# Remote-control dancing toy robot

**Who it is for**
- Children from six, and adults who buy a small gift for them. They want a character that dances on a table and is fun to pose.

**What it must do**
- Drive, and spin on the spot, with our existing 2.4 GHz handset.
- Play three songs and light its eyes and chest.
- Let head, ears, arms and hands take new poses and keep them while it dances, with a 5 g paper flag at a hand.
- Reach 0.2 m/s on tables, wood and tile, and cross 1.5 mm edges.
- Play for 1.5 hours a charge, at 1.1 W on average.
- Charge from a standard USB-C plug.

**Limits**
- In any pose: 135 mm wide, 130 mm long, 150 mm high.
- 280 g at most.
- Indoors, dry, 5 to 35 °C.

**Rough hands**
- 12 N sideways on a hand or an ear.
- 24 N at the side of the head, twisting it.
- 48 N pressing on the head.
- The 67 N pull test of ASTM F963, in any direction.
- EN 71-1 and EN IEC 62115 also apply; a child must not reach the battery without a tool.

**Volume and cost**
- 200,000 a year.
- Making cost up to 6 US dollars, without handset and packing.

**Who makes it**
- We are a toy maker with a toolroom, presses for plastics and sheet metal, printing, painting, sewing, circuit-board assembly and hand assembly lines. Regular suppliers cover castings, turned and wire parts, springs, rubber, foam, magnets, fasteners, motors and batteries.

**Design reasoning**

## What the table and the child ask

At the 280 g limit the robot weighs 2.75 N, so driving is light work. The child's hand sets the strength: 48 N on the head is seventeen times the weight, and 12 N at a hand acts 44 mm from the shoulder.

## Two motors and seven joints

| Question | Chosen | Rejected, and why |
|---|---|---|
| Poses | Seven hand-set friction joints | Seven small servos, with their drivers and leads, don't fit a 6 dollar cost |
| Running gear | Two soft tyres and four hard idlers, hidden in pods | Driven tracks 72 mm long scrub in a spin: 0.8 × 2.75 N × 72 mm / 4 = 40 N mm. The front idlers drag about 5 N mm |
| Motor position | Across the pod, parallel to the axle | Along the pod it needs a right-angle stage |
| Reduction of 43:1 | Three spur stages | Two stages of 6.6:1 need a 59-tooth gear. At module 0.5 its radius is 14.8 mm, and the axle is 12 mm up |
| Head split | Level, through the ear axis | Split front to rear, it shows its screws behind; now they hide underneath |

## Keeping the tyres on the floor

The axle stands 7.5 mm behind the estimated centre of mass, with the front idlers 39.5 mm ahead of it. The tyres therefore carry 32/39.5, or 81%, of the weight.

The front idlers are set 0.2 mm above the tyre line and the rear ones 1.9 mm. The tyres thus stand 1.1 mm proud of the line between the idlers. A 1.5 mm edge under the rear idlers raises that line by 1.5 × 39.5/71.7 = 0.8 mm at the axle, so the tyres still bear. The gearboxes clear the floor by 2.2 mm and the pods by 2.7 mm.

## Torque: needed and given

The motor is a brushed size 130: 11,000 rpm unloaded, 0.6 mN m at its best point. The stages are 10:32, 9:34 and 9:32.

| Axis | Needed | Given |
|---|---|---|
| Each drive wheel | 6.5 mN m to climb a 1.5 mm edge; the tyre slips at about 11 | 0.6 × 43 × 0.7 = 18 mN m running, 77 stalled |
| Neck | Holds its own pose | Foam washer: 128 mm² × 0.05 MPa = 6.4 N, giving about 45 N mm, estimated |
| Shoulder | Flag 0.05 N × 44 mm = 2 N mm, plus the arm | 40 N mm or more, estimated |
| Wrist | Flag, 1 N mm | About 20 N mm, estimated |
| Ear | Its own weight | About 30 N mm, estimated |

The tyres slip before the motors stall. If a wheel jams, a resettable fuse for each motor cuts it off.

With 48 N straight above the axle, each tyre carries 25 N. It overhangs the bush by 4 mm: 25 × 4 / 0.785 mm³ = 130 MPa in the 2 mm steel axle, which is acceptable, as drawn C10C yields at about 300 MPa.

## Joints that survive a twist

- **Neck.** Its flange is trapped between the torso halves. A lug stops the head at 45 degrees each way, to save the wires. Twisting puts 24 × 39 / 12.75 = 73 N on a rib end of 1.3 × 2.2 mm, or 26 MPa.
- **Shoulder.** An 8 mm acetal link turns in a 4.5 mm bearing. With 12 N at the claw its stress is at most 12 × 44 / 50 mm³ = 11 MPa. A keyed retainer on a 3 × 12 screw squeezes a silicone ring for friction.
- **Wrist.** A 9.6 mm ball sits between the forearm halves. Its 6.4 mm neck sees 12 × 19 / 25.7 mm³ = 9 MPa. In the 67 N pull that becomes 50 MPa, too much for ABS, so the claw is acetal. Ahead of the collar the stem is cored from below and 7.2 mm thick: a pull up or down gives 67 × 15.6 / 25 mm³ = 42 MPa there, and would give 63 at 6.4 mm.
- **Ear.** It turns on a 5 mm peg. Its paddle is solid acetal, 3.4 mm thick: 67 N, 30 mm from the axis, gives 67 × 22 / 28.4 mm³ = 52 MPa. Hollowed to a 2 mm skin it would see 119. The head's halves close on its friction ring.

Ears and shoulders have no inner stops to break; head, arms and pods end their travel.

## Hanging a torso between two pods

The torso splits into front and back. Each side panel has a flange that both halves trap, so the panels need no screws to the torso. The motor's end cap lies in a spigot of the inner pod shell, and the spigot passes through the panel. It locates the pod and brings the motor terminals into the torso, so the motor leads stay inside the torso. Two screws and two tall pads stop the pod rocking.

## Materials and processes at 200,000 a year

This volume pays for hardened moulds. Outer walls are mostly 1.5 to 1.7 mm with 1 degree of draft or 0.6; ribs are about 1 mm.

| Pieces | Material | Process and what it asks |
|---|---|---|
| Torso, head, pod shells, forearms | White ABS | Injection moulding; screw wells lie along the pull |
| Panels, pod strips, gearboxes, cell cover | Grey ABS | Injection moulding |
| Face plate | Black ABS | Injection moulding |
| Eye domes, chest lens | Smoked PC | Injection moulding; gates on hidden flanges |
| Gears, wheels, idlers, neck, links, retainers | Acetal | Injection moulding; runs on steel or ABS with little wear |
| Ears, claws | Grey acetal | Injection moulding; bears about 65 MPa, where ABS bears about 40 |
| Tyres | TPE | Injection moulding; the groove strips off the core |
| Axles | Steel C10C, nickel plated | Cut from wire, pointed and knurled |
| Cell pad, neck washer | Foam | Die cutting |
| Three boards | FR4 | Etched and populated |

Motors, cell, speaker, switch, lamps, connectors, silicone rings, steel pins and screws are bought. One 2 × 6 tapping screw serves 36 places; only the shoulders need the larger one. Moulding our own gears for a bare motor serves the cost aim better than buying geared motors.

## Cell, boards and leads

The 500 mAh pouch cell lies across the chest in a screwed tray. A foam pad squeezed from 2 to 1.5 mm leaves it room to swell. The main board is on the torso back, with switch and USB-C socket facing a recess. Four leads run through the hollow neck with a slack loop and are tied to a post in the head. No two plugs on the main board are alike, so none can be swapped.

## Assembly and service

1. Fill each gearbox, grease it, close its lid and press on the wheel.
2. Screw the gearbox into the inner pod shell; add idlers and strip, then the outer shell.
3. Build the arms, fit each to its side panel, and screw the pod to the panel.
4. Build the head on its neck.
5. Fit lens, panel, lamp board and cell to the torso front. Slide in both sides and the head, plug in the leads and screw on the back.

Four screws open the torso for service. The forearms are cemented and are replaced whole.

## Check against the brief

| Target | Verdict |
|---|---|
| 135 × 130 × 150 mm | Met: about 121 × 117 × 135 in the worst poses, with the head turned |
| 280 g | To be tested; estimate 250 g |
| 0.2 m/s | To be tested: 0.26 m/s at the motor's best point, before losses in bridge and fuse; with them, 168 rpm or 0.21 m/s on a cell at 3.3 V, which is a thin margin |
| 1.5 mm edges | Clearance met; climbing to be tested |
| 1.5 h at 1.1 W | 1.85 Wh / 1.1 W = 1.7 h; average power to be tested |
| Handset, spinning, songs, lights | Provided for; pairing to be tested |
| USB-C | The socket is standard and its opening clears it; charging to be tested |
| Poses with 5 g | To be tested; friction is estimated |
| 12 N on hand or ear | To be tested: 9 MPa in the ear's paddle, up to 15 in its peg, 21 or more in its hub's cap, 11 in the shoulder link and 9 in the claw's neck hold; screws, seats and cemented joints aren't worked out |
| 24 N twist | To be tested: 26 MPa at the rib, and 24 × 39 / 10.8 / 3 mm² = 29 MPa where the neck's two screws bear in the head |
| 48 N on the head | To be tested: the axle holds a press in the middle; a press to one side, and the shells, aren't worked out |
| 67 N pull | Missed sideways at the ear's peg and hub. Pulled 30 mm from its axis, the ear tips on its hub's edge and loads the retainer's rim with 67 × 38 / 13.2 = 193 N. That puts up to 193 × 5.2 / 12.1 mm³ = 83 MPa in the peg, and acetal bears about 65. The hub's 1.5 mm cap, which carries the peg, sees more: as a plate clamped at a radius of 6.4 mm, 1.7 × 193 × 5.2 / (6.4 × 1.5²) = 118 MPa from the peg's tilt alone. A thicker peg and cap, with retainer, screw, ring and seat in the head, have to be worked out before release, because a snapped one can leave a sharp edge in a child's hand; the model doesn't have them. The shoulder link has to be checked by then too: at 67 × 44 / 50 mm³ = 59 MPa it is close to acetal's limit. The ear's paddle, at 52 MPa, and the claw's neck, at 50 when pulled 5 mm short of the tip, stay below that limit. Straight pulls, screws and seats are to be tested |
| Safety standards, 5 to 35 °C | Cell is behind screws; the rest to be tested |
| 6 dollars | Not costed; hand-set joints, own gears and one common screw serve it |

The accepted weak spots are these. The hard idlers slide sideways in a spin. Without brakes or encoders, timed dance steps drift. Nothing is sealed against lint.

design.py (build123d, millimetres) builds the pieces and their assembly, and ends with product, the parts list, where each made piece names the folder of its shop programs. Its other words: bodies: what moves as one, the first standing still; joins: how the copies of a body hold; joints: a tree, each at 0 in the pose drawn; stops: copies that meet at the end of a range; couples: gears, screws, belts and cables; rolls: how it runs on the floor; cables: drawn only; order: each copy with the way it comes from, and how far; show: about six seconds of the product at work; along: threaded on before the wire is fixed; in_place: wound, tied or threaded where it sits; yearly: how many are made in a year; spec: the ratings, loads, sizes and flows of such a product; drives: what moves each axis; tools: tool points with their payload. Part 1 of 3:

FILE: design.py
"""Remote-control dancing toy robot: a binocular head and two posable arms on a torso between two wheeled pods."""

import math
from functools import cache

from build123d import *

# The radio handset, the USB lead and the screwdriver are accessories in the box, and are left out.


def sin(angle):
    return math.sin(math.radians(angle))


def cos(angle):
    return math.cos(math.radians(angle))


def tan(angle):
    return math.tan(math.radians(angle))


def polar(radius, angle, about=(0, 0)):
    return about[0] + radius * cos(angle), about[1] + radius * sin(angle)


def bearing(start, end):
    return math.degrees(math.atan2(end[1] - start[1], end[0] - start[0]))


# Mouldings
WALL = 1.5
RIB = 1
DRAFT = 1  # outer walls
CORE_DRAFT = 0.6  # ribs, bosses and bores
PLAY = 0.2  # running fits, on the diameter
SLIP = 0.15  # keys and locating pins
PRESS = 0.05  # under a pin or a knurled shaft; knurls are drawn plain
LEAD_IN = 0.3

# Tapping screws 2 x 6 in cored bosses
SCREW_D, SCREW_L, SCREW_GRIP = 2, 6, 4.8
PILOT_D, CLEAR_D, BOSS_D = 1.6, 2.2, 4.2
WELL_D, WELL_WALL, WELL_FLOOR, WELL_SPIGOT = 4.8, 1.1, 1.4, 0.8

# Pods: X runs back, Y up and Z out from the pod's seam
POD_X = 43.5
POD_R, HUB_Z = 12, 14.7
HUBS = [(-32, HUB_Z), (39.7, HUB_Z)]
APEX, APEX_R = (9, 30), 15.6
POD_BAND, POD_EDGE = 14, 1.2
POD_PANEL, PANEL_FOOT, PANEL_TOP = 15.3, 2.4, 3.8
HUB_D, HUB_FACE, HUB_SLOT, HUB_SINK = 13, 16.4, 1.2, 0.7
STEP_AT, STEP_L, STEP_W, STEP_DEEP = 27, 24, 1.8, 0.7  # the step in the panel's front edge, from the front hub
NOSE_W, NOSE_DEEP, NOSE_BEVEL, NOSE_HIGH = 9.8, 0.8, 1, 21.5
NOSE_END = 4  # under the nose the recess ends in a blunt step, so far ahead of the hub
NOSE_RIBS, NOSE_RIB_W, NOSE_RIB_L = (11.2, 13.1), 0.9, 5.5
STRIP_W, STRIP_TOP_W, STRIP_T, STRIP_ENDS = 20.4, 17.6, 1.7, (-38.7, 44.5)
DOWELS, DOWEL_D, DOWEL_TIP = [(-22, 26.5), (31, 27.5)], 2, 4  # they also pin the strip's lugs
LUG_T, LUG_W = 2, 5.6
POD_JOINT = 3  # where boss and screw well meet, inboard of the seam
IDLER_D, IDLER_W = 10, 3
IDLER_LIFT = (0.2, 1.9)  # the robot rests on its tyres and front idlers; the rear ones catch it when it rocks back, so that the tyres still bear astride a 2 mm edge
IDLERS = [(y, IDLER_D / 2 + lift) for (y, z), lift in zip(HUBS, IDLER_LIFT)]
IDLER_PIN_D, IDLER_PIN_L = 2, 20

# Drive: X along the pod, Y up from the axle and Z out from the pod's seam
WHEEL_D, RIM_D, RIDGE_D, RIDGE_W, WHEEL_W, WHEEL_Z = 24, 20, 21, 1.6, 7, -6.5
TYRE_STRETCH = 0.6  # the tyre is drawn as moulded; on its rim it stands 0.2 taller
AXLE = (7.5, WHEEL_D / 2)
AXLE_D, AXLE_L, AXLE_POINT, HUB_END = 2, 21, 0.2, 1.2  # wheel and output gear are pressed on until the axle meets their closed ends
AXLE_Z = WHEEL_Z - WHEEL_W / 2 + HUB_END
JOURNAL_D, OUTPUT_HUB_D = 4, 5.4  # the output gear's own hub runs in the lid
MODULE, DEDENDUM = 0.5, 1.4
PINION_TOOTH, WHEEL_TOOTH = (0.4, 0.9, 0.04), (-0.4, 1, 0.1)  # profile shift, addendum, thinning
STAGES = [(10, 32), (9, 34), (9, 32)]  # teeth of pinion and wheel, from the motor on
CENTRES = [MODULE * (pinion + wheel) / 2 for pinion, wheel in STAGES]  # 0.14 of backlash; under load 0.1 to 0.22, whichever way it drives
RATIO = math.prod(wheel / pinion for pinion, wheel in STAGES)
MOTOR_AT = (0, 20.5)
SECOND_ANGLE = 62  # the second gear's teeth pass well clear of the motor pinion's, wherever the armature floats
SECOND_AT = polar(CENTRES[2], SECOND_ANGLE)
MOTOR_SPAN = math.dist(MOTOR_AT, SECOND_AT)
FIRST_AT = polar(CENTRES[0], bearing(MOTOR_AT, SECOND_AT) - math.degrees(math.acos((CENTRES[0] ** 2 + MOTOR_SPAN**2 - CENTRES[1] ** 2) / (2 * CENTRES[0] * MOTOR_SPAN))), MOTOR_AT)
FACES, LAYERS, END_PLAY, GEAR_WEB = (1.5, 1.9, 3.7), (1.6, 3.7, 6.2), 0.2, 1.4
PINION_ENDS = (6.1, 10.2)
PINION_Z, PINION_L, PINION_HUB_D, PINION_PRESS = 0.2, 3.2, 4, 0.03  # the motor shaft's fine knurl stands 0.05 over its size
GEAR_PIN_D, GEAR_PIN_L, GEAR_PIN_SEAT, GEAR_HUB_D = 1.5, 12, 3.1, 3.5
GEAR_PIN_PRESS = 0.01  # a light push fit stands the pin upright; the lid shuts it in
GEAR_PIN_Z = [layer - END_PLAY - GEAR_PIN_SEAT for layer in LAYERS[:2]]
CASE_BACK, CASE_FLOOR, CASE_RIM, CASE_WALL, LID_T = -2.5, -1, 10.4, 1.1, 1.2
CASE_CORNERS = [(0, 0, 9.8), (12.6, 2.5, 3.2), (12.4, 17, 4), (5.4, 25.5, 4), (-5.4, 25.5, 4), (-12.4, 17, 4), (-12.6, 2.5, 3.2)]
CASE_SCREWS = [(-12.9, 2.5), (13.4, 17.5)]
CASE_MOUNTS = [(way * 18.8, 7) for way in (-1, 1)]  # two screw wells on bosses of the inner pod shell
CRADLE_L, CRADLE_NOTCH, LID_PEG_D, LID_PEG_L = 8, 11, 6.4, 1.8
CRUSH_RIBS, CRUSH_RIB_D = (35, 145, 215, 325), 1  # they grip the motor's can
DRIVE_WINDOW = 20.6  # in the pod's floor, for the wheel and the gearbox's belly

# Motor, size 130, and the pod's spigot that holds its end cap
MOTOR_D, MOTOR_FLATS, MOTOR_L, MOTOR_CAP = 20.1, 15.1, 25, 5
MOTOR_BOSS_D, MOTOR_BOSS_L, SHAFT_D, SHAFT_L = 6.1, 1.6, 2, 9
TAB_X, TAB_L = 6.6, 3
SPIGOT_AT = (AXLE[0] + MOTOR_AT[0], AXLE[1] + MOTOR_AT[1])
SPIGOT_FLOOR, SPIGOT_WALL = MOTOR_L - CASE_BACK + END_PLAY, 1.2
CAP_STEP = 0.5  # the end cap is so much smaller than the can
MOUNTS, MOUNT_PAD = [(AXLE[0] + way * 16, 28) for way in (-1, 1)], (5.2, 11.6)

# Torso: it leans forward on the pods; each half has X across, Y up and Z out from the seam
LEAN, TORSO_AT = 5, (0.3, 44)
TORSO_W, TORSO_H, TORSO_EDGE = 24.5, 30, 2.2
TORSO_TOP, TORSO_WAIST, TORSO_FOOT = 22.2, (37.1, -12.8), 24.6
CHEST_SLOPE = math.degrees(math.atan2(TORSO_WAIST[0] - TORSO_TOP, TORSO_H - TORSO_WAIST[1]))
CHEST_Z = TORSO_TOP + TORSO_H * tan(CHEST_SLOPE)
TORSO_PEAK = TORSO_H + TORSO_TOP * tan(CORE_DRAFT)
KEEL_W, KEEL_DEEP, KEEL_TOP, KEEL_R, KEEL_EDGE = 17, 1.4, -19, 2.5, 0.8  # the recess between the two runners
TORSO_SCREWS = {(x * way, y): joint for x, y, joint in ((12.75, 19.8, 10.5), (10.5, -21, 14.5)) for way in (1, -1)}  # boss and well meet ahead of the seam
BAND_W, BAND_PROUD, BAND_RETURN, BAND_LOW, BAND_HIGH = 25.2, 2.4, 2.2, 8.8, 24.4
BAND_SLOT, BAND_SLOT_Y = (5, 1.1), 11.5
BIB_W, BIB_PROUD, BIB_LOW = 17.9, 1.1, -9.2
BAR, BAR_Y, BAR_FLANGE, BAR_FLANGE_T = (28, 4.8), -4.3, 1.1, 1
CHEST_PEGS, PEG_D, PEG_L = [(x * way, y) for x, y in ((17.5, 13.5), (16, 3)) for way in (1, -1)], 2, 3
BAY, BAY_Y, BAY_Z = (34, 15), 3.5, 26.4  # the recess for switch and charging socket, with room for a fingertip

# Side panels: X runs back, Y up and Z out from the middle of the torso
SIDE_INSET, SIDE_BEVEL, SIDE_FACE = 2.5, 5.8, 27.5
FLANGE_Z, BRACE_Z = 21, 23
FLANGE_PLAY = SLIP / 2  # on each side, so that the torso doesn't rattle on the pods
SHOULDER_Z, SHOULDER_D, SHOULDER_RING, SHOULDER_SEAT = 14.2, 17.6, 29.2, 28
SHOULDER_RIBS = {**dict.fromkeys((-25, 0, 25), (4 * TORSO_W, FLANGE_Z + 0.5)), 90: (2 * SHOULDER_Z + 6, BRACE_Z + 0.2)}  # by angle: length and crest
SHOULDER_UP, SHOULDER_DOWN = 50, 33.5  # from level, until the arm meets the head, turned its way, and the pod

# Friction pivots: Z runs out from the inner face of the bearing; a keyed retainer, screwed to the peg's end, stops against that face
CORD, SQUEEZED, PIVOT_PLAY = 1.5, 1.25, 0.1  # the silicone rings
PIVOT_D, KEY_W, KEY_L, PIVOT_L, RING_GROOVE, RING_MOUTH = 5, 3.6, 1.5, 3, 1.7, 0.55  # ears: the head's halves close on the ring's rim
RETAINER_D, RETAINER_FLOOR = 10.4, 1.2
PIVOT_END = -PIVOT_PLAY - KEY_L
LINK_D, LINK_KEY_W, LINK_KEY_L, LINK_BEARING = 8, 6, 2, 4.5  # shoulders: the retainer squeezes the ring against the panel
LINK_RETAINER_D, LINK_RETAINER_FLOOR, LINK_SCREW_D, LINK_SCREW_L = 13.4, 2, 3, 12
LINK_END, SHOULDER_INSIDE = -SQUEEZED - LINK_KEY_L, SHOULDER_SEAT - LINK_BEARING

# Arms: Y runs back along the forearm from the shoulder axis
ARM_X, ARM_D, ARM_FRONT, ARM_REAR, ARM_GROOVE = 37.2, 14, -25, 11, -12.5
ARM_NOSE, ARM_TAIL, ARM_BOSS_D, ARM_POSE = 3.3, 3, 10.8, 2
ARM_PINS, ARM_PIN_D, ARM_PIN_L = [(0, -11.2), (2, 7.9)], 1.8, 3  # they locate the cemented halves
LINK_HEAD, LINK_HEAD_T, LINK_X = (13, 8.4), 3, -4.2
LINK_Z = ARM_X + LINK_X - SHOULDER_INSIDE
BALL_D, BALL_FLAT, BALL_DEEP, BALL_BLEND, WRIST_TILT = 9.6, 4.5, 4.2, 0.8, 20
WRIST_RING_Y = 4  # a rubber ring behind the ball presses it into its seat
WRIST_Y = ARM_FRONT + BALL_DEEP
COLLAR_D, COLLAR, STEM_D, SHANK_D = 8.8, (5.5, 7.5), 6.4, 7.2  # the shank, ahead of the collar, is thicker because it is cored
CLAW_BACK, CLAW_TIP, CLAW_W, CLAW_TIP_W, CLAW_T, CLAW_H = 14.7, 28.3, 16.6, 14.6, 3, 11.6

# Head: Y runs back from the neck axis, Z up from the seam
HEAD_Z, EYE_X = 51.2, 19.5
HEAD_R, VISOR_R, OPENING_R, ROOM_R = 19.7, 19.4, 17, 18
HEAD_FRONT, HEAD_GROOVE, HEAD_REAR, HEAD_TAIL = -27.6, -19.8, 31, 4
NOTCH_W, NOTCH_Z, NOTCH_SLOPE = 11.2, -15.7, 40
VALLEY_Y, VALLEY_W, VALLEY_STEP, VALLEY_FALL, VALLEY_SLOPE = -13.5, 15, 0.7, 1.8, 25
VENTS, VENT_Y, VENT = (-9, -3, 3, 9), 24.5, (5.4, 1.8)
HEAD_SCREWS, HEAD_JOINT = [(21 * way, y) for y in (-8, 22) for way in (1, -1)], 10
EAR_Y, EAR_WALL, EAR_POSE = -6.3, 33.5, 46
EAR_BACK, EAR_FORWARD = 142, 138.5  # from upright, until the tip meets the arm
EAR_HUB_D, EAR_R, EAR_L = 16, 7.7, 30
EAR_INNER, EAR_OUTER, EAR_CAP, EAR_RIB_L, EAR_RIB_Y = 6, 9.4, 10.1, 11.5, 29

# Face: X across, Y up and Z forward from the neck axis
PLATE_Z, RING_STEP, RING_Z = 24.2, 25.8, 27.5
RING_BASE_D, RING_D, DOME_D, DOME_RISE, DOME_T = 28, 26, 21.5, 3.6, 1.2
DOME_FLANGE_D = 24
EYE_BOARD, EYE_BOARD_R, EYE_BOARD_Z, EYE_SCREWS = (62, 18), 3, 17.2, [(0, 6), (0, -6)]
EYE_LEADS, SPEAKER_SOCKET = [(5, 2), (5, -2), (2.2, 0), (-0.6, 0)], (-5, 0)  # two leads for the lamps, and two that go on to the speaker
LED_PITCH, LED_HOLE = 2.54, 0.9
DOME_RIB, DOME_RIB_Z = (1.2, 5), 9.6  # ribs of both head halves stand behind each dome's skirt

# Neck: Z up from the middle of the torso
NECK_D, NECK_FLANGE_D, NECK_FLANGE_T, NECK_LUG_R, NECK_TURN = 17, 23.4, 2.2, 14, 45
WASHER_D, WASHER_T, WASHER_SQUEEZED = 19.6, 3, 2.5  # polyethylene foam of 50 kPa at this squeeze: 6 N, and about 45 N mm of friction
NECK_LIFT, NECK_RAMP = 0.3, (0.7, 1, 2.5)  # the step inside the washer stops a pull on the head; the roof's lead-in: its height, and its length at bore and seam
NECK_SEAT, NECK_TOP = TORSO_PEAK - WALL - WASHER_SQUEEZED, HEAD_Z + NOTCH_Z
NECK_FOOT, NECK_STOP_T = NECK_SEAT - NECK_FLANGE_T, 1.3
NECK_SCREWS, NECK_DOWEL, NECK_SLOT = [(5.4, 0), (-5.4, 0)], (0, 6.2), (8.4, 5.4)

TIE_POST_D, TIE_POST_Y, TIE_Y, TIE_Z, TIE = 2.6, -5.7, -3.2, NOTCH_Z + 4.5, (2.5, 1)  # the four leads are tied to a post in the head

# Electrics
LEAD_D, POWER_LEAD_D = 0.9, 1.1  # 28 and 26 AWG
BOARD, BOARD_R, BOARD_T, BOARD_Z = (40, 30), 1.5, 1.2, 19.8
BOARD_SCREWS = [(16.5, 4), (-16.5, 4)]
SERIES = {"XH": (2.5, (4.9, 5.75, 7), 9.8), "PH": (2, (3.9, 4.5, 6), 8), "PicoBlade": (1.25, (3, 3.2, 4.2), 5.5)}  # pitch; the header's length beyond its pins, width and height; height with the plug
PLUGS = {"right motor": ("PH", 3), "lead": ("PicoBlade", 2), "cell": ("XH", 2), "head": ("PicoBlade", 4), "left motor": ("PH", 2)}  # no two on the main board are alike; chest lamps and speaker take the small lead plug
SOCKETS = {plug: (x, 11.2) for plug, x in zip(PLUGS, (-14.5, -7.3, 0, 8.2, 15.7))}
USB_AT, USB = (-4.6, 3.5), (8.94, 3.26, 6.5)  # USB-C receptacle shell
SWITCH_AT, SWITCH, SWITCH_LEVER, SWITCH_TRAVEL = (6.6, 3), (8.6, 4.4, 4.5), (2, 1.5, 7), 2
SWITCH_PINS, SWITCH_LEGS, PIN_HOLE, LEG_HOLE = (-2, 0, 2), (-4.1, 4.1), 0.8, 1.5
CHARGE_LIGHT_AT, AERIAL_AT, AERIAL_L = (6.6, 7.6), (18.5, -1), 31
CELL, CELL_BOARD, CELL_Y, CELL_Z, CELL_VOLTS = (37, 25, 6), 4, -0.5, 14.5, 3.7  # pouch cell 602535, across the chest
PAD, PAD_R, PAD_SQUEEZED, PAD_RIBS = (31, 22, 2), 2, 1.5, (-12, 0, 12)  # the foam leaves the cell room to swell
COVER_T, COVER_PLAY, COVER_EAR, COVER_NOTCH, COVER_RIM = 1.1, 0.4, 5.6, 8, CELL_Z + CELL[2]
COVER_SCREWS, COVER_PILOTS = [(0, CELL_Y + way * 16.6) for way in (1, -1)], (5, 11.2)  # each boss is cored down to the chest wall
LAMP_BOARD, LAMP_BOARD_R, LAMP_BOARD_Z = (40, 7), 1.5, 27.3  # behind the chest bar
LAMP_SCREWS, LAMPS, LAMP_LEADS = ([(way * x, 0) for way in (-1, 1)] for x in (16.6, 7.5, 1.4))
LAMP = (3.5, 2.8, 1.9)
SPEAKER_D, SPEAKER_H, SPEAKER_Y, SPEAKER_Z = 28, 5, 13, 14

# Frames
TORSO = Location((0, *TORSO_AT), (LEAN, 0, 0))
FRONT = TORSO * Plane.XZ.location
BACK = TORSO * Rot(0, 0, 180) * Plane.XZ.location
SIDE = TORSO * Plane.YZ.location
HEAD = TORSO * Pos(0, 0, HEAD_Z)
FACE = HEAD * Plane.XZ.location
CHEST = Plane(origin=(0, 0, CHEST_Z), x_dir=(1, 0, 0), z_dir=(0, sin(CHEST_SLOPE), cos(CHEST_SLOPE)))  # the sloping face of a torso half
NOTCH = Plane((0, 0, NOTCH_Z), (1, 0, 0), (0, 1, 0))  # across the channel under the head
POD_ON_SIDE = Rot(0, 0, -LEAN) * Pos(-TORSO_AT[0], -TORSO_AT[1])  # the pod's X and Y as the side panel sees them
POD_CIRCLES = [(*HUBS[0], POD_R), (*HUBS[1], POD_R), (*APEX, APEX_R)]
ON_FLOOR = (Align.CENTER, Align.CENTER, Align.MIN)
HANGING = (Align.CENTER, Align.CENTER, Align.MAX)
CUT, KEEP = Mode.SUBTRACT, Mode.INTERSECT


# Outlines are functions of how far they are grown, so that walls, drafts and bevels follow from one shape.
def belt(circles):
    """The outline drawn tight round circles (x, y, r), listed anticlockwise."""
    pairs = list(zip(circles, circles[1:] + circles[:1]))
    normals = [bearing(a, b) - math.degrees(math.acos((a[2] - b[2]) / math.dist(a[:2], b[:2]))) for a, b in pairs]

    def outline(grow=0):
        with BuildSketch() as sketch:
            with BuildLine():
                for (a, b), before, after in zip(pairs, normals[-1:] + normals, normals):
                    CenterArc(a[:2], a[2] + grow, before, (after - before) % 360)
                    Line(polar(a[2] + grow, after, a), polar(b[2] + grow, after, b))
            make_face()
        return sketch.sketch

    return outline


def rounded(corners, least=0.4):
    """The polygon through corners (x, y, radius), listed anticlockwise; no radius shrinks below least."""

    def outline(grow=0):
        turns = []
        for before, corner, after in zip(corners[-1:] + corners, corners, corners[1:] + corners[:1]):
            start, turn = bearing(before, corner) - 90, (bearing(corner, after) - bearing(before, corner) + 180) % 360 - 180
            radius = math.copysign(max(corner[2] + math.copysign(1, turn) * grow, least), turn) if corner[2] else 0
            centre = polar((grow - radius) / cos(turn / 2), start + turn / 2, corner)
            turns.append([polar(radius, start + part * turn, centre) for part in (0, 0.5, 1)])
        with BuildSketch() as sketch:
            with BuildLine():
                for corner, arc, following in zip(corners, turns, turns[1:] + turns[:1]):
                    if corner[2]:
                        ThreePointArc(*arc)
                    Line(arc[2], following[0])
            make_face()
        return sketch.sketch

    return outline


def oblong(width, height, radius=0, at=(0, 0)):
    return rounded([(at[0] + x * width / 2, at[1] + y * height / 2, radius) for x, y in ((1, -1), (1, 1), (-1, 1), (-1, -1))])


def stadium(length, width, at=(0, 0)):
    return belt([(at[0] + way * (length - width) / 2, at[1], width / 2) for way in (-1, 1)])


def stack(outline, levels, plane=Plane.XY):
    """A solid through the outline at levels (height, grow)."""
    with BuildPart() as solid:
        for height, grow in levels:
            with BuildSketch(plane.offset(height)):
                add(outline(grow))
        loft(ruled=True)
    return solid.part


def prism(outline, start, end, grow=0, plane=Plane.XY):
    with BuildPart() as solid:
        with BuildSketch(plane.offset(start)):
            add(outline(grow))
        extrude(amount=end - start)
    return solid.part


def drafted(outline, tip, root, grow=0, plane=Plane.XY, draft=CORE_DRAFT):
    """A rib, pad or pocket that has its size at the tip and widens toward the root."""
    return stack(outline, [(tip, grow), (root, grow + abs(root - tip) * tan(draft))], plane)


def turned(profile, plane=Plane.XY, edges=()):
    """The profile (radius, height) revolved about the plane's normal; edges: (corner, radius) to round."""
    with BuildPart() as solid:
        with BuildSketch(Plane(plane.origin, plane.x_dir, -plane.y_dir)) as section:
            Polygon(*profile, align=None)
            for corner, radius in edges:
                fillet(section.vertices().sort_by_distance((*corner, 0))[0], radius)
        revolve(axis=Axis(plane.origin, plane.z_dir))
    return solid.part


def post(d, tip, root, draft=CORE_DRAFT):
    """A round post or core pin along Z, d at its tip."""
    return turned([(0, tip), (d / 2, tip), (d / 2 + abs(root - tip) * tan(draft), root), (0, root)])


def bore(d, mouth, floor, draft=0):
    """A hole along Z, d at its floor, with a lead-in at its mouth."""
    lead, r = math.copysign(LEAD_IN, floor - mouth), d / 2 + abs(floor - mouth) * tan(draft)
    return turned([(0, mouth), (r + LEAD_IN, mouth), (r, mouth + lead), (d / 2, floor), (0, floor)])


def sector(radius, middle, half, start, end):
    with BuildPart() as solid:
        with BuildSketch(Plane.XY.offset(start)):
            with BuildLine():
                ThreePointArc(*[polar(radius, middle + way * half) for way in (-1, 0, 1)])
                Polyline(polar(radius, middle + half), (0, 0), polar(radius, middle - half))
            make_face()
        extrude(amount=end - start)
    return solid.part


def well_tube(joint, root):
    """The tube of a screw well, from the wall at root to where it takes the other half's boss."""
    return post(WELL_D + 2 * WELL_WALL, joint - math.copysign(WELL_SPIGOT, root - joint), root)


def well(joint, mouth):
    """What is cored out of that tube: well, clearance hole, and the socket that centres the boss."""
    way = math.copysign(1, mouth - joint)
    floor, rim = joint + way * WELL_FLOOR, joint - way * WELL_SPIGOT
    socket = (BOSS_D + PLAY) / 2
    return turned([(0, rim), (socket + LEAD_IN, rim), (socket, joint), (CLEAR_D / 2, joint), (CLEAR_D / 2, floor), (WELL_D / 2, floor), (WELL_D / 2 + abs(mouth - floor) * tan(CORE_DRAFT), mouth), (0, mouth)])


def pilot(mouth, floor, screw_d=SCREW_D, grip=SCREW_GRIP):
    """The cored hole of a boss: it has its size half way along the screw's grip."""
    way, r = math.copysign(1, floor - mouth), lambda deep: screw_d / 2 * PILOT_D / SCREW_D + (grip / 2 - deep) * tan(CORE_DRAFT)
    return turned([(0, mouth), (screw_d / 2 + 0.1, mouth), (r(LEAD_IN), mouth + way * LEAD_IN), (r(abs(floor - mouth)), floor), (0, floor)])


def mirrored(part):
    with BuildPart() as other:
        add(part)
        mirror(about=Plane.XY, mode=Mode.REPLACE)
    return other.part


# Pods
pod_outline = belt(POD_CIRCLES)
pod_room_outline = belt([(*HUBS[0], POD_R - 0.5), *POD_CIRCLES[1:]])  # the wall is thicker behind the nose recess


def motor_outline(grow=0):
    with BuildSketch() as sketch:
        Circle(MOTOR_D / 2 + grow)
        Rectangle(2 * MOTOR_D, MOTOR_FLATS + 2 * grow, mode=KEEP)
    return sketch.sketch


@cache
def pod_room(inset):
    with BuildPart() as room:
        add(drafted(pod_room_outline, POD_BAND - inset, -1, -inset - POD_BAND * tan(DRAFT), draft=DRAFT))
        fillet(room.faces().sort_by(Axis.Z)[-1].edges(), WALL / 2)
        add(stack(pod_outline, [(POD_BAND - inset, -PANEL_FOOT - inset), (POD_PANEL - inset, -PANEL_TOP - inset)]))
    return room.part


@cache
def nose_window():
    """The outline of the nose recess, drawn forward from its step."""
    window = oblong(2 * NOSE_W, NOSE_HIGH, 1.8, (0, NOSE_HIGH / 2))
    return drafted(window, -HUBS[0][0] + NOSE_END, -HUBS[0][0] + 3 * POD_R, -0.2, Plane.ZY, DRAFT)


@cache
def pod_skin():
    front_slope = bearing(HUBS[0], APEX) + math.degrees(math.asin((APEX_R - POD_R) / math.dist(HUBS[0], APEX)))
    with BuildPart() as recess:
        add(nose_window())
        with Locations(HUBS[0]):
            floor, foot = POD_R - NOSE_DEEP, NOSE_W - NOSE_BEVEL
            add(turned([(0, -1), (floor + tan(DRAFT), -1), (floor - foot * tan(DRAFT), foot), (floor + 2 * NOSE_DEEP, foot + 2 * NOSE_BEVEL), (0, foot + 2 * NOSE_BEVEL)]), mode=CUT)
        for z in NOSE_RIBS:
            crest = -HUBS[0][0] + math.sqrt((POD_R - 0.3) ** 2 - (HUB_Z - z) ** 2)
            add(stack(stadium(2 * NOSE_RIB_L, NOSE_RIB_W, (0, z)), [(crest, -0.2), (crest - 1, 0.2)], Plane.ZY), mode=CUT)
    with BuildPart() as skin:
        add(stack(pod_outline, [(0, 0), (POD_BAND, -POD_BAND * tan(DRAFT))]))
        fillet(skin.faces().sort_by(Axis.Z)[-1].edges(), POD_EDGE)
        add(stack(pod_outline, [(POD_BAND, -PANEL_FOOT), (POD_PANEL, -PANEL_TOP)]))
        with Locations(Pos(*HUBS[0]) * Rot(0, 0, front_slope) * Pos(STEP_AT, POD_R - PANEL_TOP)):
            step = rounded([(-STEP_L / 2, -STEP_W, 1), (STEP_L / 2, -STEP_W, 1), (STEP_L / 2 + 2 * STEP_W, STEP_W, 0), (-STEP_L / 2 - 2 * STEP_W, STEP_W, 0)])
            add(drafted(step, POD_PANEL - STEP_DEEP, POD_PANEL + 0.1, -0.5, draft=30), mode=CUT)
        with Locations(*HUBS):
            add(turned([(0, POD_BAND), (HUB_D / 2 + 0.4, POD_BAND), (HUB_D / 2, HUB_FACE), (0, HUB_FACE)], edges=[((HUB_D / 2, HUB_FACE), 0.9)]))
        for hub, angle in zip(HUBS, (-45, 45)):  # the hubs look like slotted screw heads
            with Locations(Pos(*hub, HUB_FACE) * Rot(0, 0, angle)):
                Box(HUB_D + 1, HUB_SLOT, 1, mode=CUT)
        add(recess.part, mode=CUT)
    return skin.part


def idler_bosses():
    with BuildPart() as bosses:
        for y, z in IDLERS:
            add(drafted(belt([(y, 0, BOSS_D / 2), (y, z, BOSS_D / 2)]), IDLER_W / 2 + PLAY, POD_PANEL))
    return bosses.part


def seam_windows(reach):
    """Notches in the seam for the idlers, the strip's lugs and the drive"""
    with BuildPart() as windows:
        with Locations(*IDLERS):
            add(post(IDLER_D + 0.8, IDLER_W / 2 + PLAY, -1))
        for y, z in DOWELS:
            add(prism(oblong(LUG_W + 0.5, 12, at=(y, z + 6)), -1, LUG_T / 2 + 0.1))
        add(drafted(oblong(DRIVE_WINDOW, 5, at=(AXLE[0], HUB_Z - POD_R + 0.3)), reach, -1))
    return windows.part


def outer_windows():
    return seam_windows(CASE_RIM + LID_T + PLAY)


def inner_windows():
    return seam_windows(WHEEL_W / 2 - WHEEL_Z + 0.8)


@cache
def make_left_outer_pod():
    lid, floor = CASE_RIM + LID_T, POD_PANEL - WALL
    with BuildPart() as room:
        add(pod_room(WALL))
        add(idler_bosses(), mode=CUT)
        with Locations(*DOWELS):
            add(post(BOSS_D, LUG_T / 2 + 0.1, POD_PANEL), mode=CUT)
        with Locations(AXLE, SPIGOT_AT):  # seats for the pegs of the gearbox lid
            add(post(LID_PEG_D + 2.2, lid, POD_PANEL), mode=CUT)
    with BuildPart() as shell:
        add(pod_skin())
        add(room.part, mode=CUT)
        add(outer_windows(), mode=CUT)
        with Locations(*HUBS):
            add(post(BOSS_D, -POD_JOINT, floor + 0.5))
            add(pilot(-POD_JOINT, floor), mode=CUT)
        with Locations(*DOWELS):
            add(bore(DOWEL_D, LUG_T / 2 + 0.1, floor - 1, CORE_DRAFT), mode=CUT)
        with Locations(*IDLERS):
            add(bore(IDLER_PIN_D + 0.1, IDLER_W / 2 + PLAY, IDLER_PIN_L / 2 + PLAY, CORE_DRAFT), mode=CUT)
        with Locations(AXLE, SPIGOT_AT):
            add(bore(LID_PEG_D + PLAY, lid, floor), mode=CUT)
    return shell.part


@cache
def make_right_inner_pod():
    pad, floor = POD_X - SIDE_FACE, POD_PANEL - WALL
    with BuildPart() as room:
        add(pod_room(WALL))
        add(idler_bosses(), mode=CUT)
        with Locations(*HUBS):
            add(well_tube(POD_JOINT, POD_PANEL), mode=CUT)
        with Locations(*MOUNTS):
            add(post(BOSS_D, pad - SCREW_L - 0.5, POD_PANEL), mode=CUT)
        with Locations(AXLE), Locations(*CASE_MOUNTS):  # the gearbox is screwed to these
            add(post(BOSS_D, POD_JOINT, POD_PANEL), mode=CUT)
    with BuildPart() as shell:
        add(pod_skin())
        add(room.part, mode=CUT)
        add(inner_windows(), mode=CUT)
        with Locations(*HUBS):
            add(well(POD_JOINT, HUB_FACE + 1), mode=CUT)
            add(post(WELL_D, HUB_FACE - HUB_SINK, HUB_FACE + 1, 45), mode=CUT)
        with Locations(AXLE), Locations(*CASE_MOUNTS):
            add(pilot(POD_JOINT, floor - 1.5), mode=CUT)
        with Locations(*DOWELS):
            add(turned([(0, -DOWEL_TIP), (DOWEL_D / 2 - LEAD_IN, -DOWEL_TIP), (DOWEL_D / 2, LEAD_IN - DOWEL_TIP), (DOWEL_D / 2 + (floor + DOWEL_TIP) * tan(CORE_DRAFT), floor + 0.3), (0, floor + 0.3)]))
        with Locations(*IDLERS):
            add(bore(IDLER_PIN_D + 0.1, IDLER_W / 2 + PLAY, IDLER_PIN_L / 2 + PLAY, CORE_DRAFT), mode=CUT)
        with Locations(SPIGOT_AT):  # the spigot goes through the side panel, and is the cap behind the motor
            step, end = SPIGOT_FLOOR - MOTOR_CAP, SPIGOT_FLOOR + SPIGOT_WALL
            add(stack(motor_outline, [(POD_BAND - 0.1, SPIGOT_WALL + 0.3), (step, SPIGOT_WALL + 0.15), (step + 1, SPIGOT_WALL - 0.3), (end - 0.5, SPIGOT_WALL - 0.4), (end, SPIGOT_WALL - 0.8)]))
            add(stack(motor_outline, [(POD_BAND - WALL - 0.1, 0.55), (POD_BAND - WALL + 0.4, 0.33), (step, 0.18), (step + 0.7, 0.15 - CAP_STEP), (SPIGOT_FLOOR, 0.1 - CAP_STEP)]), mode=CUT)
            add(prism(oblong(2 * TAB_X + 2.6, MOTOR_BOSS_D + 1, 2), SPIGOT_FLOOR - 1, SPIGOT_FLOOR + 2), mode=CUT)
        with Locations(*MOUNTS):  # tall pads, so that the pod can't rock on its two screws
            add(drafted(oblong(*MOUNT_PAD, 2), pad, POD_PANEL - 0.9, draft=DRAFT))
            add(pilot(pad, pad - SCREW_L + 0.7), mode=CUT)
    return shell.part


def make_right_outer_pod():
    return mirrored(make_left_outer_pod())


def make_left_inner_pod():
    return mirrored(make_right_inner_pod())


def make_pod_strip():
    front, rear = STRIP_ENDS
    with BuildPart() as strip:
        add(stack(pod_outline, [(-STRIP_W / 2, 0.5), (-STRIP_TOP_W / 2, STRIP_T), (STRIP_TOP_W / 2, STRIP_T), (STRIP_W / 2, 0.5)]))
        add(prism(pod_outline, -STRIP_W, STRIP_W), mode=CUT)
        add(prism(oblong(rear - front, STRIP_W + 0.4, 2, ((front + rear) / 2, 0)), -2 * APEX[1], -HUB_Z, plane=Plane.XZ), mode=KEEP)
        add(prism(rounded([(front - 1, HUB_Z + 9, 0), (rear + 1, HUB_Z + 10, 0), (rear - 12, 2 * APEX[1], 0), (front + 14, 2 * APEX[1], 0)]), -STRIP_W, STRIP_W), mode=KEEP)
        with BuildPart():  # lugs
            for y, z in DOWELS:
                add(drafted(oblong(LUG_W, LUG_T - 0.2, at=(y, 0)), LUG_W / 2 - z, -z - 12, plane=Plane.XZ))
            add(prism(pod_outline, -LUG_T, LUG_T, STRIP_T / 2), mode=KEEP)
        with Locations(*DOWELS):
            Cylinder(DOWEL_D / 2 + PLAY, 2 * LUG_T, mode=CUT)
    return strip.part


def make_idler():
    hub, half, tread = IDLER_PIN_D / 2 + PLAY / 2, IDLER_W / 2, IDLER_D / 2
    profile = [(hub, -half), (hub + 1.1, -half), (hub + 1.4, -0.6), (tread - 1.4, -0.6), (tread - 1.1, -1.2), (tread - 0.3, -1.2), (tread, 0)]
    with BuildPart() as idler:
        add(turned(profile + [(r, -z) for r, z in profile[-2::-1]], edges=[((tread, 0), 2)]))
    return idler.part


# Drive
case_outline = belt(CASE_CORNERS)


def tip_radius(count, form):
    shift, addendum, thinning = form
    return MODULE * (count / 2 + addendum + shift)


def teeth(count, form):
    """Involute teeth of 20 degrees, one of them on +X."""
    pitch, (shift, addendum, thinning) = MODULE * count / 2, form
    base, tip, root = pitch * cos(20), tip_radius(count, form), pitch - MODULE * (DEDENDUM - shift)
    involute = lambda r: math.degrees(math.sqrt(r * r - base * base) / base - math.acos(base / r))
    half = math.degrees((MODULE * (math.pi / 2 + 2 * shift * tan(20)) - thinning) / (2 * pitch)) + involute(pitch)
    foot = max(base, root)
    flank = [(r, half - involute(r)) for r in (foot + (tip - foot) * part for part in (0, 0.15, 0.4, 0.7, 1))]
    with BuildSketch() as sketch:
        with BuildLine():
            for tooth in (360 * k / count for k in range(count)):
                for way in (-1, 1):
                    Spline(*[polar(r, tooth + way * angle) for r, angle in flank])
                    if root < foot:
                        Line(polar(root, tooth + way * half), polar(foot, tooth + way * half))
                RadiusArc(polar(tip, tooth - flank[-1][1]), polar(tip, tooth + flank[-1][1]), -tip)
                RadiusArc(polar(root, tooth + flank[0][1]), polar(root, tooth + 360 / count - flank[0][1]), -root)
        make_face()
    return sketch.sketch


def compound_gear(stage):
    layer, face = LAYERS[stage], FACES[stage]
    with BuildPart() as gear:
        with BuildSketch(Plane.XY.offset(layer)):
            add(teeth(STAGES[stage][1], WHEEL_TOOTH))
        extrude(amount=face)
        with BuildSketch(Plane.XY.offset(layer + face)):
            add(teeth(STAGES[stage + 1][0], PINION_TOOTH))
        extrude(amount=PINION_ENDS[stage] - layer - face)
        add(bore(GEAR_PIN_D + SLIP, layer, CASE_RIM), mode=CUT)
    return gear.part


def make_first_gear():
    return compound_gear(0)


def make_second_gear():
    return compound_gear(1)


def make_output_gear():
    layer, web, hub, rim = LAYERS[2], LAYERS[2] + FACES[2] - GEAR_WEB, GEAR_HUB_D / 2 + 0.5, MODULE * STAGES[2][1] / 2 - 2.1
    shoulder, end, r = CASE_RIM - END_PLAY, AXLE_Z + AXLE_L + HUB_END, JOURNAL_D / 2
    with BuildPart() as gear:
        with BuildSketch(Plane.XY.offset(layer)):
            add(teeth(STAGES[2][1], WHEEL_TOOTH))
        extrude(amount=FACES[2])
        add(turned([(hub, layer), (rim, layer), (rim - 0.2, web), (hub + 0.2, web)]), mode=CUT)
        add(turned([(0, web), (OUTPUT_HUB_D / 2, web), (OUTPUT_HUB_D / 2, shoulder), (r, shoulder), (r, end - LEAD_IN), (r - LEAD_IN, end), (0, end)]))
        add(bore(AXLE_D - PRESS, layer, AXLE_Z + AXLE_L), mode=CUT)
    return gear.part


def make_motor_pinion():
    """Its plain hub takes half of the press, and its closed end stops on the shaft."""
    shaft_end = CASE_BACK + SHAFT_L
    with BuildPart() as pinion:
        with BuildSketch(Plane.XY.offset(PINION_Z)):
            add(teeth(STAGES[0][0], PINION_TOOTH))
        extrude(amount=PINION_L)
        add(post(PINION_HUB_D - 0.1, shaft_end + HUB_END, PINION_Z + PINION_L))
        add(bore(SHAFT_D - PINION_PRESS, PINION_Z, shaft_end), mode=CUT)
    return pinion.part


def make_gearbox_case():
    mouth = CASE_BACK - CRADLE_L
    with BuildPart() as bush:  # the axle's bush is cut back to a half shell where the second gear passes
        add(post(BOSS_D, LAYERS[2] - END_PLAY, CASE_BACK))
        with Locations(Rot(0, 0, SECOND_ANGLE)):
            add(drafted(oblong(BOSS_D, 2 * BOSS_D, at=(BOSS_D / 2, 0)), LAYERS[1] - 0.8, CASE_RIM), mode=CUT)
    with BuildPart() as room:
        add(stack(case_outline, [(CASE_RIM, -CASE_WALL + 0.05), (CASE_FLOOR, -CASE_WALL - 0.07)]))
        with Locations(*CASE_SCREWS):
            add(post(BOSS_D + 0.2, CASE_RIM + 1, CASE_BACK), mode=CUT)
        for at, layer in zip((FIRST_AT, SECOND_AT), LAYERS):
            with Locations(at):
                add(post(GEAR_HUB_D + 0.4, layer - END_PLAY, CASE_BACK), mode=CUT)
        add(bush.part, mode=CUT)
    with BuildPart() as cradle:  # the room for the motor's can
        add(stack(motor_outline, [(CASE_BACK, 0.1), (mouth + LEAD_IN, 0.2), (mouth, LEAD_IN + 0.05)]))
        with Locations(*[polar(MOTOR_D / 2 - PRESS + CRUSH_RIB_D / 2, angle) for angle in CRUSH_RIBS]):
            add(turned([(0, mouth + LEAD_IN), (CRUSH_RIB_D / 2, mouth + 2), (CRUSH_RIB_D / 2, CASE_FLOOR), (0, CASE_FLOOR)]), mode=CUT)
        add(drafted(oblong(CRADLE_NOTCH, 4, at=(0, -MOTOR_FLATS / 2)), CASE_BACK, mouth))  # room for the tyre
    with BuildPart() as case:
        add(prism(case_outline, CASE_BACK, CASE_RIM, 1))
        with Locations(MOTOR_AT):
            add(drafted(motor_outline, mouth, CASE_BACK, CASE_WALL + 0.05))
        add(stack(case_outline, [(CASE_RIM, 0), (mouth, -0.2)]), mode=KEEP)
        with Locations(*CASE_MOUNTS):
            add(well_tube(-POD_JOINT, CASE_RIM))
            add(well(-POD_JOINT, CASE_RIM + 1), mode=CUT)
        add(room.part, mode=CUT)
        with Locations(MOTOR_AT):
            add(cradle.part, mode=CUT)
            add(bore(MOTOR_BOSS_D + 0.1, CASE_BACK, CASE_FLOOR + 1), mode=CUT)
        add(bore(AXLE_D + PLAY, LAYERS[2] - END_PLAY, CASE_BACK), mode=CUT)
        for at, foot in zip((FIRST_AT, SECOND_AT), GEAR_PIN_Z):
            with Locations(at):
                add(bore(GEAR_PIN_D - GEAR_PIN_PRESS, foot + GEAR_PIN_SEAT, foot), mode=CUT)
        with Locations(*CASE_SCREWS):
            add(pilot(CASE_RIM, CASE_FLOOR + 2), mode=CUT)
    return case.part


def make_gearbox_lid():
    top, first_end = CASE_RIM + LID_T, PINION_ENDS[0] + END_PLAY
    with BuildPart() as lip:  # it centres the lid in the upper half of the case
        add(stack(case_outline, [(CASE_RIM, -CASE_WALL - 0.05), (CASE_RIM - 1, -CASE_WALL - 0.25)]))
        add(prism(case_outline, CASE_RIM - 2, CASE_RIM + 1, -2 * CASE_WALL - 0.15), mode=CUT)
        with Locations(*CASE_SCREWS):
            Cylinder(BOSS_D / 2 + 0.8, 4 * CASE_RIM, mode=CUT)
        Cylinder(MODULE * STAGES[2][1] / 2 + 1.5, 4 * CASE_RIM, mode=CUT)
    with BuildPart() as lid:
        add(stack(case_outline, [(CASE_RIM, 0), (top, -0.1)]))
        add(lip.part)
        with Locations((0, 0), MOTOR_AT):  # pegs into the outer pod shell
            add(turned([(0, top), (LID_PEG_D / 2, top), (LID_PEG_D / 2, top + LID_PEG_L - LEAD_IN), (LID_PEG_D / 2 - LEAD_IN, top + LID_PEG_L), (0, top + LID_PEG_L)]))
            add(bore(JOURNAL_D + PLAY, CASE_RIM, top + LID_PEG_L), mode=CUT)  # the output gear's end stands free for the press's anvil
        with Locations(FIRST_AT):
            add(post(GEAR_HUB_D, first_end, CASE_RIM))
            add(bore(GEAR_PIN_D + 0.1, first_end, GEAR_PIN_Z[0] + GEAR_PIN_L + 0.2), mode=CUT)
        with Locations(SECOND_AT):
            add(post(GEAR_HUB_D, top + LID_PEG_L, top))
            add(bore(GEAR_PIN_D + 0.1, CASE_RIM, GEAR_PIN_Z[1] + GEAR_PIN_L + 0.2), mode=CUT)
        with Locations(*CASE_SCREWS):
            Cylinder(CLEAR_D / 2, 4 * CASE_RIM, mode=CUT)
    return lid.part


def make_drive_axle():
    r = AXLE_D / 2
    with BuildPart() as axle:
        add(turned([(0, 0), (r - AXLE_POINT, 0), (r, LEAD_IN), (r, AXLE_L - LEAD_IN), (r - AXLE_POINT, AXLE_L), (0, AXLE_L)]))
    return axle.part


def make_drive_wheel():
    rim, half, hub = RIM_D / 2, WHEEL_W / 2, BOSS_D / 2 + 0.2
    profile = [(0, -half), (hub, -half), (hub + 0.1, -0.7), (rim - 1.3, -0.7), (rim - 1.2, -half), (rim - LEAD_IN, -half), (rim, LEAD_IN - half), (rim, -RIDGE_W / 2 - 0.4), (RIDGE_D / 2, -RIDGE_W / 2)]
    with BuildPart() as wheel:
        add(turned(profile + [(r, -z) for r, z in profile[::-1]]))
        add(bore(AXLE_D - PRESS, half, HUB_END - half), mode=CUT)
    return wheel.part


def make_tyre():
    rim, half, tread = (RIM_D - TYRE_STRETCH) / 2, WHEEL_W / 2, WHEEL_D / 2
    profile = [(tread, 0), (tread - 0.1, -half), (rim, -half), (rim, -RIDGE_W / 2 - 0.4), ((RIDGE_D - TYRE_STRETCH) / 2, -RIDGE_W / 2)]
    with BuildPart() as tyre:
        add(turned(profile + [(r, -z) for r, z in profile[:0:-1]], edges=[((tread - 0.1, way * half), 0.8) for way in (1, -1)]))
    return tyre.part


# Torso
TORSO_CORNERS = [(TORSO_FOOT, -TORSO_H, 5), (*TORSO_WAIST, 5), (TORSO_TOP, TORSO_H, 4)]
torso_outline = rounded([(0, -TORSO_PEAK, 200), *TORSO_CORNERS, (0, TORSO_PEAK, 200), *[(-x, y, r) for x, y, r in TORSO_CORNERS[::-1]]], 1.8)
half_outline = rounded([(-6, -TORSO_PEAK - 6 * tan(CORE_DRAFT), 0), *TORSO_CORNERS, (-6, TORSO_PEAK + 6 * tan(CORE_DRAFT), 0)])


def torso_plan(width):
    """All that lies within a width which narrows from the seam by the draft."""
    plan = rounded([(way * (width - z * tan(CORE_DRAFT)), z, 0) for way, z in ((1, -8), (1, 45), (-1, 45), (-1, -8))])
    return prism(plan, -2 * TORSO_H, 2 * TORSO_H, plane=Plane.XZ)


@cache
def torso_body(inset):
    """One half of the torso, running a little past the seam."""
    with BuildPart() as keel:
        add(drafted(oblong(2 * KEEL_W, TORSO_H, KEEL_R, (0, KEEL_TOP - TORSO_H / 2)), -8, 2 * TORSO_TOP, inset - 0.2))
        add(prism(half_outline, -2 * TORSO_W, 2 * TORSO_W, -KEEL_DEEP - inset, Plane.ZY), mode=CUT)
    with BuildPart() as body:
        add(prism(half_outline, -2 * TORSO_W, 2 * TORSO_W, -inset, Plane.ZY))
        add(torso_plan(TORSO_W - inset), mode=KEEP)
        flanks = body.faces().sort_by(Axis.X)
        fillet([edge for face in (flanks[0], flanks[-1]) for edge in face.edges() if edge.center().Z > 0], TORSO_EDGE - inset)
        uncut = body.part
        add(keel.part, mode=CUT)
        if not inset:
            skin = uncut.shell()
            fillet([edge for edge in body.edges() if abs(edge.center().X) < KEEL_W + 1 and edge.center().Y < KEEL_TOP + 1 and edge.center().Z > 0 and all(skin.distance_to(edge @ at) < 0.01 for at in (0, 0.5, 1))], KEEL_EDGE)
    return body.part


def chest_layer(start, end):
    """All between two heights over the sloping face."""
    return prism(oblong(4 * TORSO_W, 4 * TORSO_H), start, end, plane=CHEST)

def on_chest(outline, start, end, grow=0):
    """The outline, drawn along the pull, between two heights over the sloping face."""
    with BuildPart() as solid:
        add(drafted(outline, 2 * TORSO_TOP, TORSO_TOP / 2, grow - 0.1))
        add(chest_layer(start, end), mode=KEEP)
    return solid.part


@cache
def torso_room():
    with BuildPart() as ribs:  # with the lip they make the groove for each side panel's flange
        add(prism(half_outline, -TORSO_W, TORSO_W, -WALL / 2, Plane.ZY))
        add(prism(half_outline, -TORSO_W, TORSO_W, -WALL - 1.8, Plane.ZY), mode=CUT)
        with BuildPart(mode=KEEP):
            for way in (1, -1):
                add(prism(oblong(RIB, 2 * TORSO_H - 14, at=(way * (FLANGE_Z - FLANGE_PLAY - RIB / 2), 0)), 0, 2 * TORSO_TOP))
    with BuildPart() as room:
        add(torso_body(WALL))
        add(ribs.part, mode=CUT)
    return room.part


@cache
def torso_openings():
    """The side windows that the panels fill, and the neck's bore with the ramps that ride up on the washer."""
    roof, r, (rise, at_bore, at_seam) = TORSO_PEAK - WALL, (NECK_D + PLAY) / 2, NECK_RAMP
    with BuildPart() as openings:
        for way in (1, -1):
            add(prism(half_outline, way * (TORSO_W - 2.6), way * (TORSO_W + 2), -SIDE_INSET + SLIP, Plane.ZY))
        add(turned([(0, roof - rise), (r + 2 * at_bore, roof - rise), (r, roof + rise), (r, roof + 2 * WALL), (0, roof + 2 * WALL)], Plane.ZX))
        add(prism(rounded([(-at_seam, roof - 0.1, 0), (at_seam, roof - 0.1, 0), (0, roof + rise - 0.05, 0)]), -NECK_FLANGE_D / 2 - PLAY, NECK_FLANGE_D / 2 + PLAY, plane=Plane.ZY))
    return openings.part


def gusset(at, tip):
    """A web that ties a boss or screw well to the roof or floor"""
    x, y = at
    return drafted(oblong(RIB - 0.1, 10, at=(x, y + math.copysign(6, y))), tip, 2 * TORSO_TOP)


def make_torso_front():
    bar = stadium(*BAR, (0, BAR_Y))
    with BuildPart() as seat:  # ribs for the cell's pad, above and below the lamp board
        for x in PAD_RIBS:
            add(drafted(oblong(RIB, PAD[1] + 2 if x else 2 * (COVER_SCREWS[0][1] - CELL_Y), at=(x, CELL_Y)), COVER_RIM + PAD_SQUEEZED, 2 * TORSO_TOP, -0.05))
        add(drafted(oblong(4 * TORSO_W, LAMP_BOARD[1] + 2.4, at=(0, BAR_Y)), 2 * TORSO_TOP, COVER_RIM), mode=CUT)
    with BuildPart() as room:
        add(torso_room())
        add(seat.part, mode=CUT)
        with Locations(*COVER_SCREWS):
            add(post(BOSS_D, COVER_RIM, 2 * TORSO_TOP), mode=CUT)
        with Locations((0, BAR_Y)):  # a white shaft leads the light from the lamp board to the lens
            add(drafted(oblong(BAR[0] + 3, BAR[1] + 2 * RIB, 1.5), LAMP_BOARD_Z, 2 * TORSO_TOP), mode=CUT)
            with Locations(*LAMP_SCREWS):
                add(post(BOSS_D, LAMP_BOARD_Z, 2 * TORSO_TOP), mode=CUT)
        add(on_chest(bar, -WALL - BAR_FLANGE_T + 0.2, 0, BAR_FLANGE + 1), mode=CUT)
        for way in (1, -1):  # the neck's lug stops against the ends of two ribs
            add(drafted(oblong(NECK_STOP_T, 8, at=(way * (NECK_FLANGE_D / 2 + 0.4 + NECK_STOP_T / 2), NECK_FOOT + 4)), -1, 2 * TORSO_TOP), mode=CUT)
        for at, joint in TORSO_SCREWS.items():
            with Locations(at):
                add(post(BOSS_D, joint, 2 * TORSO_TOP), mode=CUT)
            add(gusset(at, joint + WELL_SPIGOT + 0.5), mode=CUT)
    with BuildPart() as shell:
        add(torso_body(0))
        split(bisect_by=Plane.XY)
        add(room.part, mode=CUT)
        add(torso_openings(), mode=CUT)
        for at, joint in TORSO_SCREWS.items():
            with Locations(at):
                add(pilot(joint, joint + 13.3), mode=CUT)
        add(on_chest(bar, -BAR_FLANGE_T, 1, BAR_FLANGE + 0.15), mode=CUT)  # pocket for the lens
        add(drafted(bar, LAMP_BOARD_Z - 1, 2 * TORSO_TOP, -0.15), mode=CUT)
        with Locations((0, BAR_Y)), Locations(*LAMP_SCREWS):
            add(pilot(LAMP_BOARD_Z, LAMP_BOARD_Z + SCREW_GRIP + 0.5), mode=CUT)
        for at, deep in zip(COVER_SCREWS, COVER_PILOTS):
            with Locations(at):
                add(pilot(COVER_RIM, COVER_RIM + deep), mode=CUT)
        with Locations(*CHEST_PEGS):
            add(post(PEG_D + PLAY, TORSO_TOP, 2 * TORSO_TOP, 0), mode=CUT)
    return shell.part


def make_torso_back():
    bay = oblong(*BAY, 2, (0, BAY_Y))
    with BuildPart() as room:
        add(torso_room())
        add(drafted(bay, BAY_Z - WALL, 2 * TORSO_TOP, WALL, draft=2), mode=CUT)
        with Locations(*BOARD_SCREWS):
            add(post(BOSS_D, BOARD_Z, 2 * TORSO_TOP), mode=CUT)
        for way in (1, -1):  # the board's lower edge rests on two ribs
            add(drafted(oblong(RIB, 4, at=(way * 9, 2 - BOARD[1] / 2)), BOARD_Z, 2 * TORSO_TOP), mode=CUT)
        for at, joint in TORSO_SCREWS.items():
            with Locations(at):
                add(well_tube(-joint, 2 * TORSO_TOP), mode=CUT)
            add(gusset(at, 8.5 if at[1] > 0 else 0.5), mode=CUT)  # the upper ones begin behind the neck's lug
    with BuildPart() as shell:
        add(torso_body(0))
        split(bisect_by=Plane.XY)
        add(room.part, mode=CUT)
        add(torso_openings(), mode=CUT)
        for at, joint in TORSO_SCREWS.items():
            with Locations(at):
                add(well_tube(-joint, 0))
                add(well(-joint, 2 * TORSO_TOP), mode=CUT)
        with Locations(*BOARD_SCREWS):
            add(pilot(BOARD_Z, BAY_Z - 1.1), mode=CUT)
        add(drafted(bay, BAY_Z, 2 * TORSO_TOP, draft=2), mode=CUT)
        add(prism(stadium(USB[0] + 0.8, USB[1] + 0.8, USB_AT), BAY_Z - 2, BAY_Z + 1), mode=CUT)
        add(prism(oblong(SWITCH_LEVER[0] + SWITCH_TRAVEL + 1, SWITCH_LEVER[1] + 1, 0.5, SWITCH_AT), BAY_Z - 2, BAY_Z + 1), mode=CUT)
        with Locations((*CHARGE_LIGHT_AT, BAY_Z)):
            Cylinder(0.8, 4, mode=CUT)
    return shell.part


def make_chest_panel():
    with BuildPart() as band:
        with BuildSketch(Plane(CHEST.origin, CHEST.x_dir, -CHEST.y_dir)):
            add(rounded([(BAND_W, -BAND_RETURN, 0), (BAND_W - 0.3, BAND_PROUD, 3), (0.3 - BAND_W, BAND_PROUD, 3), (-BAND_W, -BAND_RETURN, 0)])())
        extrude(amount=TORSO_H, both=True)
        add(drafted(oblong(3 * BAND_W, BAND_HIGH - BAND_LOW, at=(0, (BAND_HIGH + BAND_LOW) / 2)), 2 * TORSO_TOP, TORSO_TOP / 2, -0.2, draft=DRAFT), mode=KEEP)
        chamfer([edge for edge in band.edges() if CHEST.to_local_coords(edge.center()).Z > -BAND_RETURN + 0.1 and edge.bounding_box().size.Y < 3], 0.4)
        add(on_chest(stadium(*BAND_SLOT, (0, BAND_SLOT_Y)), BAND_PROUD - 0.9, BAND_PROUD + 1), mode=CUT)
    with BuildPart() as panel:
        add(band.part)
        add(on_chest(oblong(2 * BIB_W, BAND_LOW + 4 - BIB_LOW, 3, (0, (BAND_LOW + 4 + BIB_LOW) / 2)), -0.5, BIB_PROUD))
        add(torso_body(0), mode=CUT)
        add(on_chest(stadium(*BAR, (0, BAR_Y)), -1, BIB_PROUD + 1, 0.1), mode=CUT)
        for x, y in CHEST_PEGS:
            root = CHEST_Z - y * tan(CHEST_SLOPE)
            with Locations((x, y)):
                add(post(PEG_D, root - PEG_L, root + 0.6))
    return panel.part


def make_chest_lens():
    bar = stadium(*BAR, (0, BAR_Y))
    with BuildPart() as lens:
        add(on_chest(bar, -0.5, BIB_PROUD + 0.3))
        fillet(lens.faces().filter_by(GeomType.PLANE).sort_by(Axis(CHEST.origin, CHEST.z_dir))[-1].edges(), 0.8)
        add(on_chest(bar, -BAR_FLANGE_T, 0, BAR_FLANGE))
    return lens.part


@cache
def make_left_side_panel():
    foot, hole = TORSO_W + 0.2, SPIGOT_WALL + 0.4
    with BuildPart() as ribs:
        for angle, (length, tip) in SHOULDER_RIBS.items():
            with Locations(Rot(0, 0, angle)):
                add(drafted(oblong(length, RIB), tip, SIDE_FACE))
        add(post(LINK_RETAINER_D + 0.6, SHOULDER_INSIDE + LEAD_IN, FLANGE_Z, 5), mode=CUT)  # room for the retainer
    with BuildPart() as room:
        add(stack(torso_outline, [(FLANGE_Z, -SIDE_INSET - WALL + 0.1), (foot - 0.5, -SIDE_INSET - WALL), (SIDE_FACE - WALL, -SIDE_BEVEL - 0.7)]))
        with Locations((0, SHOULDER_Z)):  # the shoulder's bearing, tied by ribs to the rim and to the pod's collar
            add(post(LINK_RETAINER_D, SHOULDER_INSIDE, SIDE_FACE), mode=CUT)
            add(ribs.part, mode=CUT)
        with Locations(POD_ON_SIDE):  # a collar and a rib brace the wall where the pod bears on it
            add(drafted(oblong(4 * TORSO_W, RIB, at=(AXLE[0], MOUNTS[0][1] + MOUNT_PAD[1] / 2 - RIB)), BRACE_Z, SIDE_FACE), mode=CUT)
            with Locations(SPIGOT_AT):
                add(drafted(motor_outline, BRACE_Z, SIDE_FACE, hole + 1.2), mode=CUT)
    with BuildPart() as flange:  # its face follows the draft of the torso's lip, so that it bears all round
        ridge, reach = TORSO_W - WALL - FLANGE_PLAY, 2 * TORSO_W
        add(prism(torso_outline, FLANGE_Z, TORSO_W, -WALL - FLANGE_PLAY))
        roof = rounded([(-reach, 0, 0), (reach, 0, 0), (reach, ridge - reach * tan(CORE_DRAFT), 0), (0, ridge, 0), (-reach, ridge - reach * tan(CORE_DRAFT), 0)])
        add(prism(roof, -reach, reach, plane=Plane.XZ), mode=KEEP)
        chamfer([edge for edge in flange.edges() if edge.bounding_box().min.Z > FLANGE_Z + 1 and edge.bounding_box().size.X > 0.1], 0.45)
    with BuildPart() as panel:
        add(stack(torso_outline, [(FLANGE_Z + 1, -SIDE_INSET), (foot, -SIDE_INSET - 0.1), (SIDE_FACE, -SIDE_BEVEL)]))
        fillet(panel.faces().sort_by(Axis.Z)[-1].edges(), 1.5)
        add(flange.part)
        with Locations((0, SHOULDER_Z)):
            add(turned([(0, SIDE_FACE), (SHOULDER_D / 2, SIDE_FACE), (SHOULDER_D / 2 - 1.6, SHOULDER_RING), (ARM_BOSS_D / 2 + 0.9, SHOULDER_RING), (ARM_BOSS_D / 2 + 0.4, SHOULDER_SEAT), (0, SHOULDER_SEAT)]))
        add(room.part, mode=CUT)
        with Locations((0, SHOULDER_Z)):
            add(bore(LINK_D + PLAY, SHOULDER_SEAT, FLANGE_Z, CORE_DRAFT), mode=CUT)
        with Locations(POD_ON_SIDE):  # holes for the pod's spigot and screws
            with Locations(SPIGOT_AT):
                add(stack(motor_outline, [(FLANGE_Z, hole + 0.06), (SIDE_FACE - WALL / 2, hole), (SIDE_FACE + 1, hole + 0.02)]), mode=CUT)
            with Locations(*MOUNTS):
                add(post(CLEAR_D, SIDE_FACE - 2, SIDE_FACE + 1, 0), mode=CUT)
    return panel.part


def make_right_side_panel():
    return mirrored(make_left_side_panel())


def make_cell_pad():
    with BuildPart() as pad:
        with BuildSketch():
            RectangleRounded(PAD[0], PAD[1], PAD_R)
        extrude(amount=PAD[2])
    return pad.part


def make_cell_cover():
    """A tray that shuts the cell in against its pad"""
    pocket = oblong(CELL[0] + 2 * COVER_PLAY, CELL[1] + 2 * COVER_PLAY, 0.8, (0, CELL_Y))
    with BuildPart() as cover:
        add(drafted(pocket, CELL_Z - COVER_T, COVER_RIM, COVER_T))
        add(drafted(belt([(*at, COVER_EAR / 2) for at in COVER_SCREWS]), COVER_RIM - WALL, COVER_RIM))
        add(stack(pocket, [(CELL_Z, 0), (COVER_RIM - LEAD_IN, 0.07), (COVER_RIM, LEAD_IN)]), mode=CUT)
        add(drafted(oblong(2 * CELL_BOARD, COVER_NOTCH, 1, (-CELL[0] / 2, CELL_Y)), CELL_Z - 2 * COVER_T, COVER_RIM + 1), mode=CUT)  # for the leads
        with Locations(*COVER_SCREWS):
            Cylinder(CLEAR_D / 2, 4 * COVER_RIM, mode=CUT)
    return cover.part
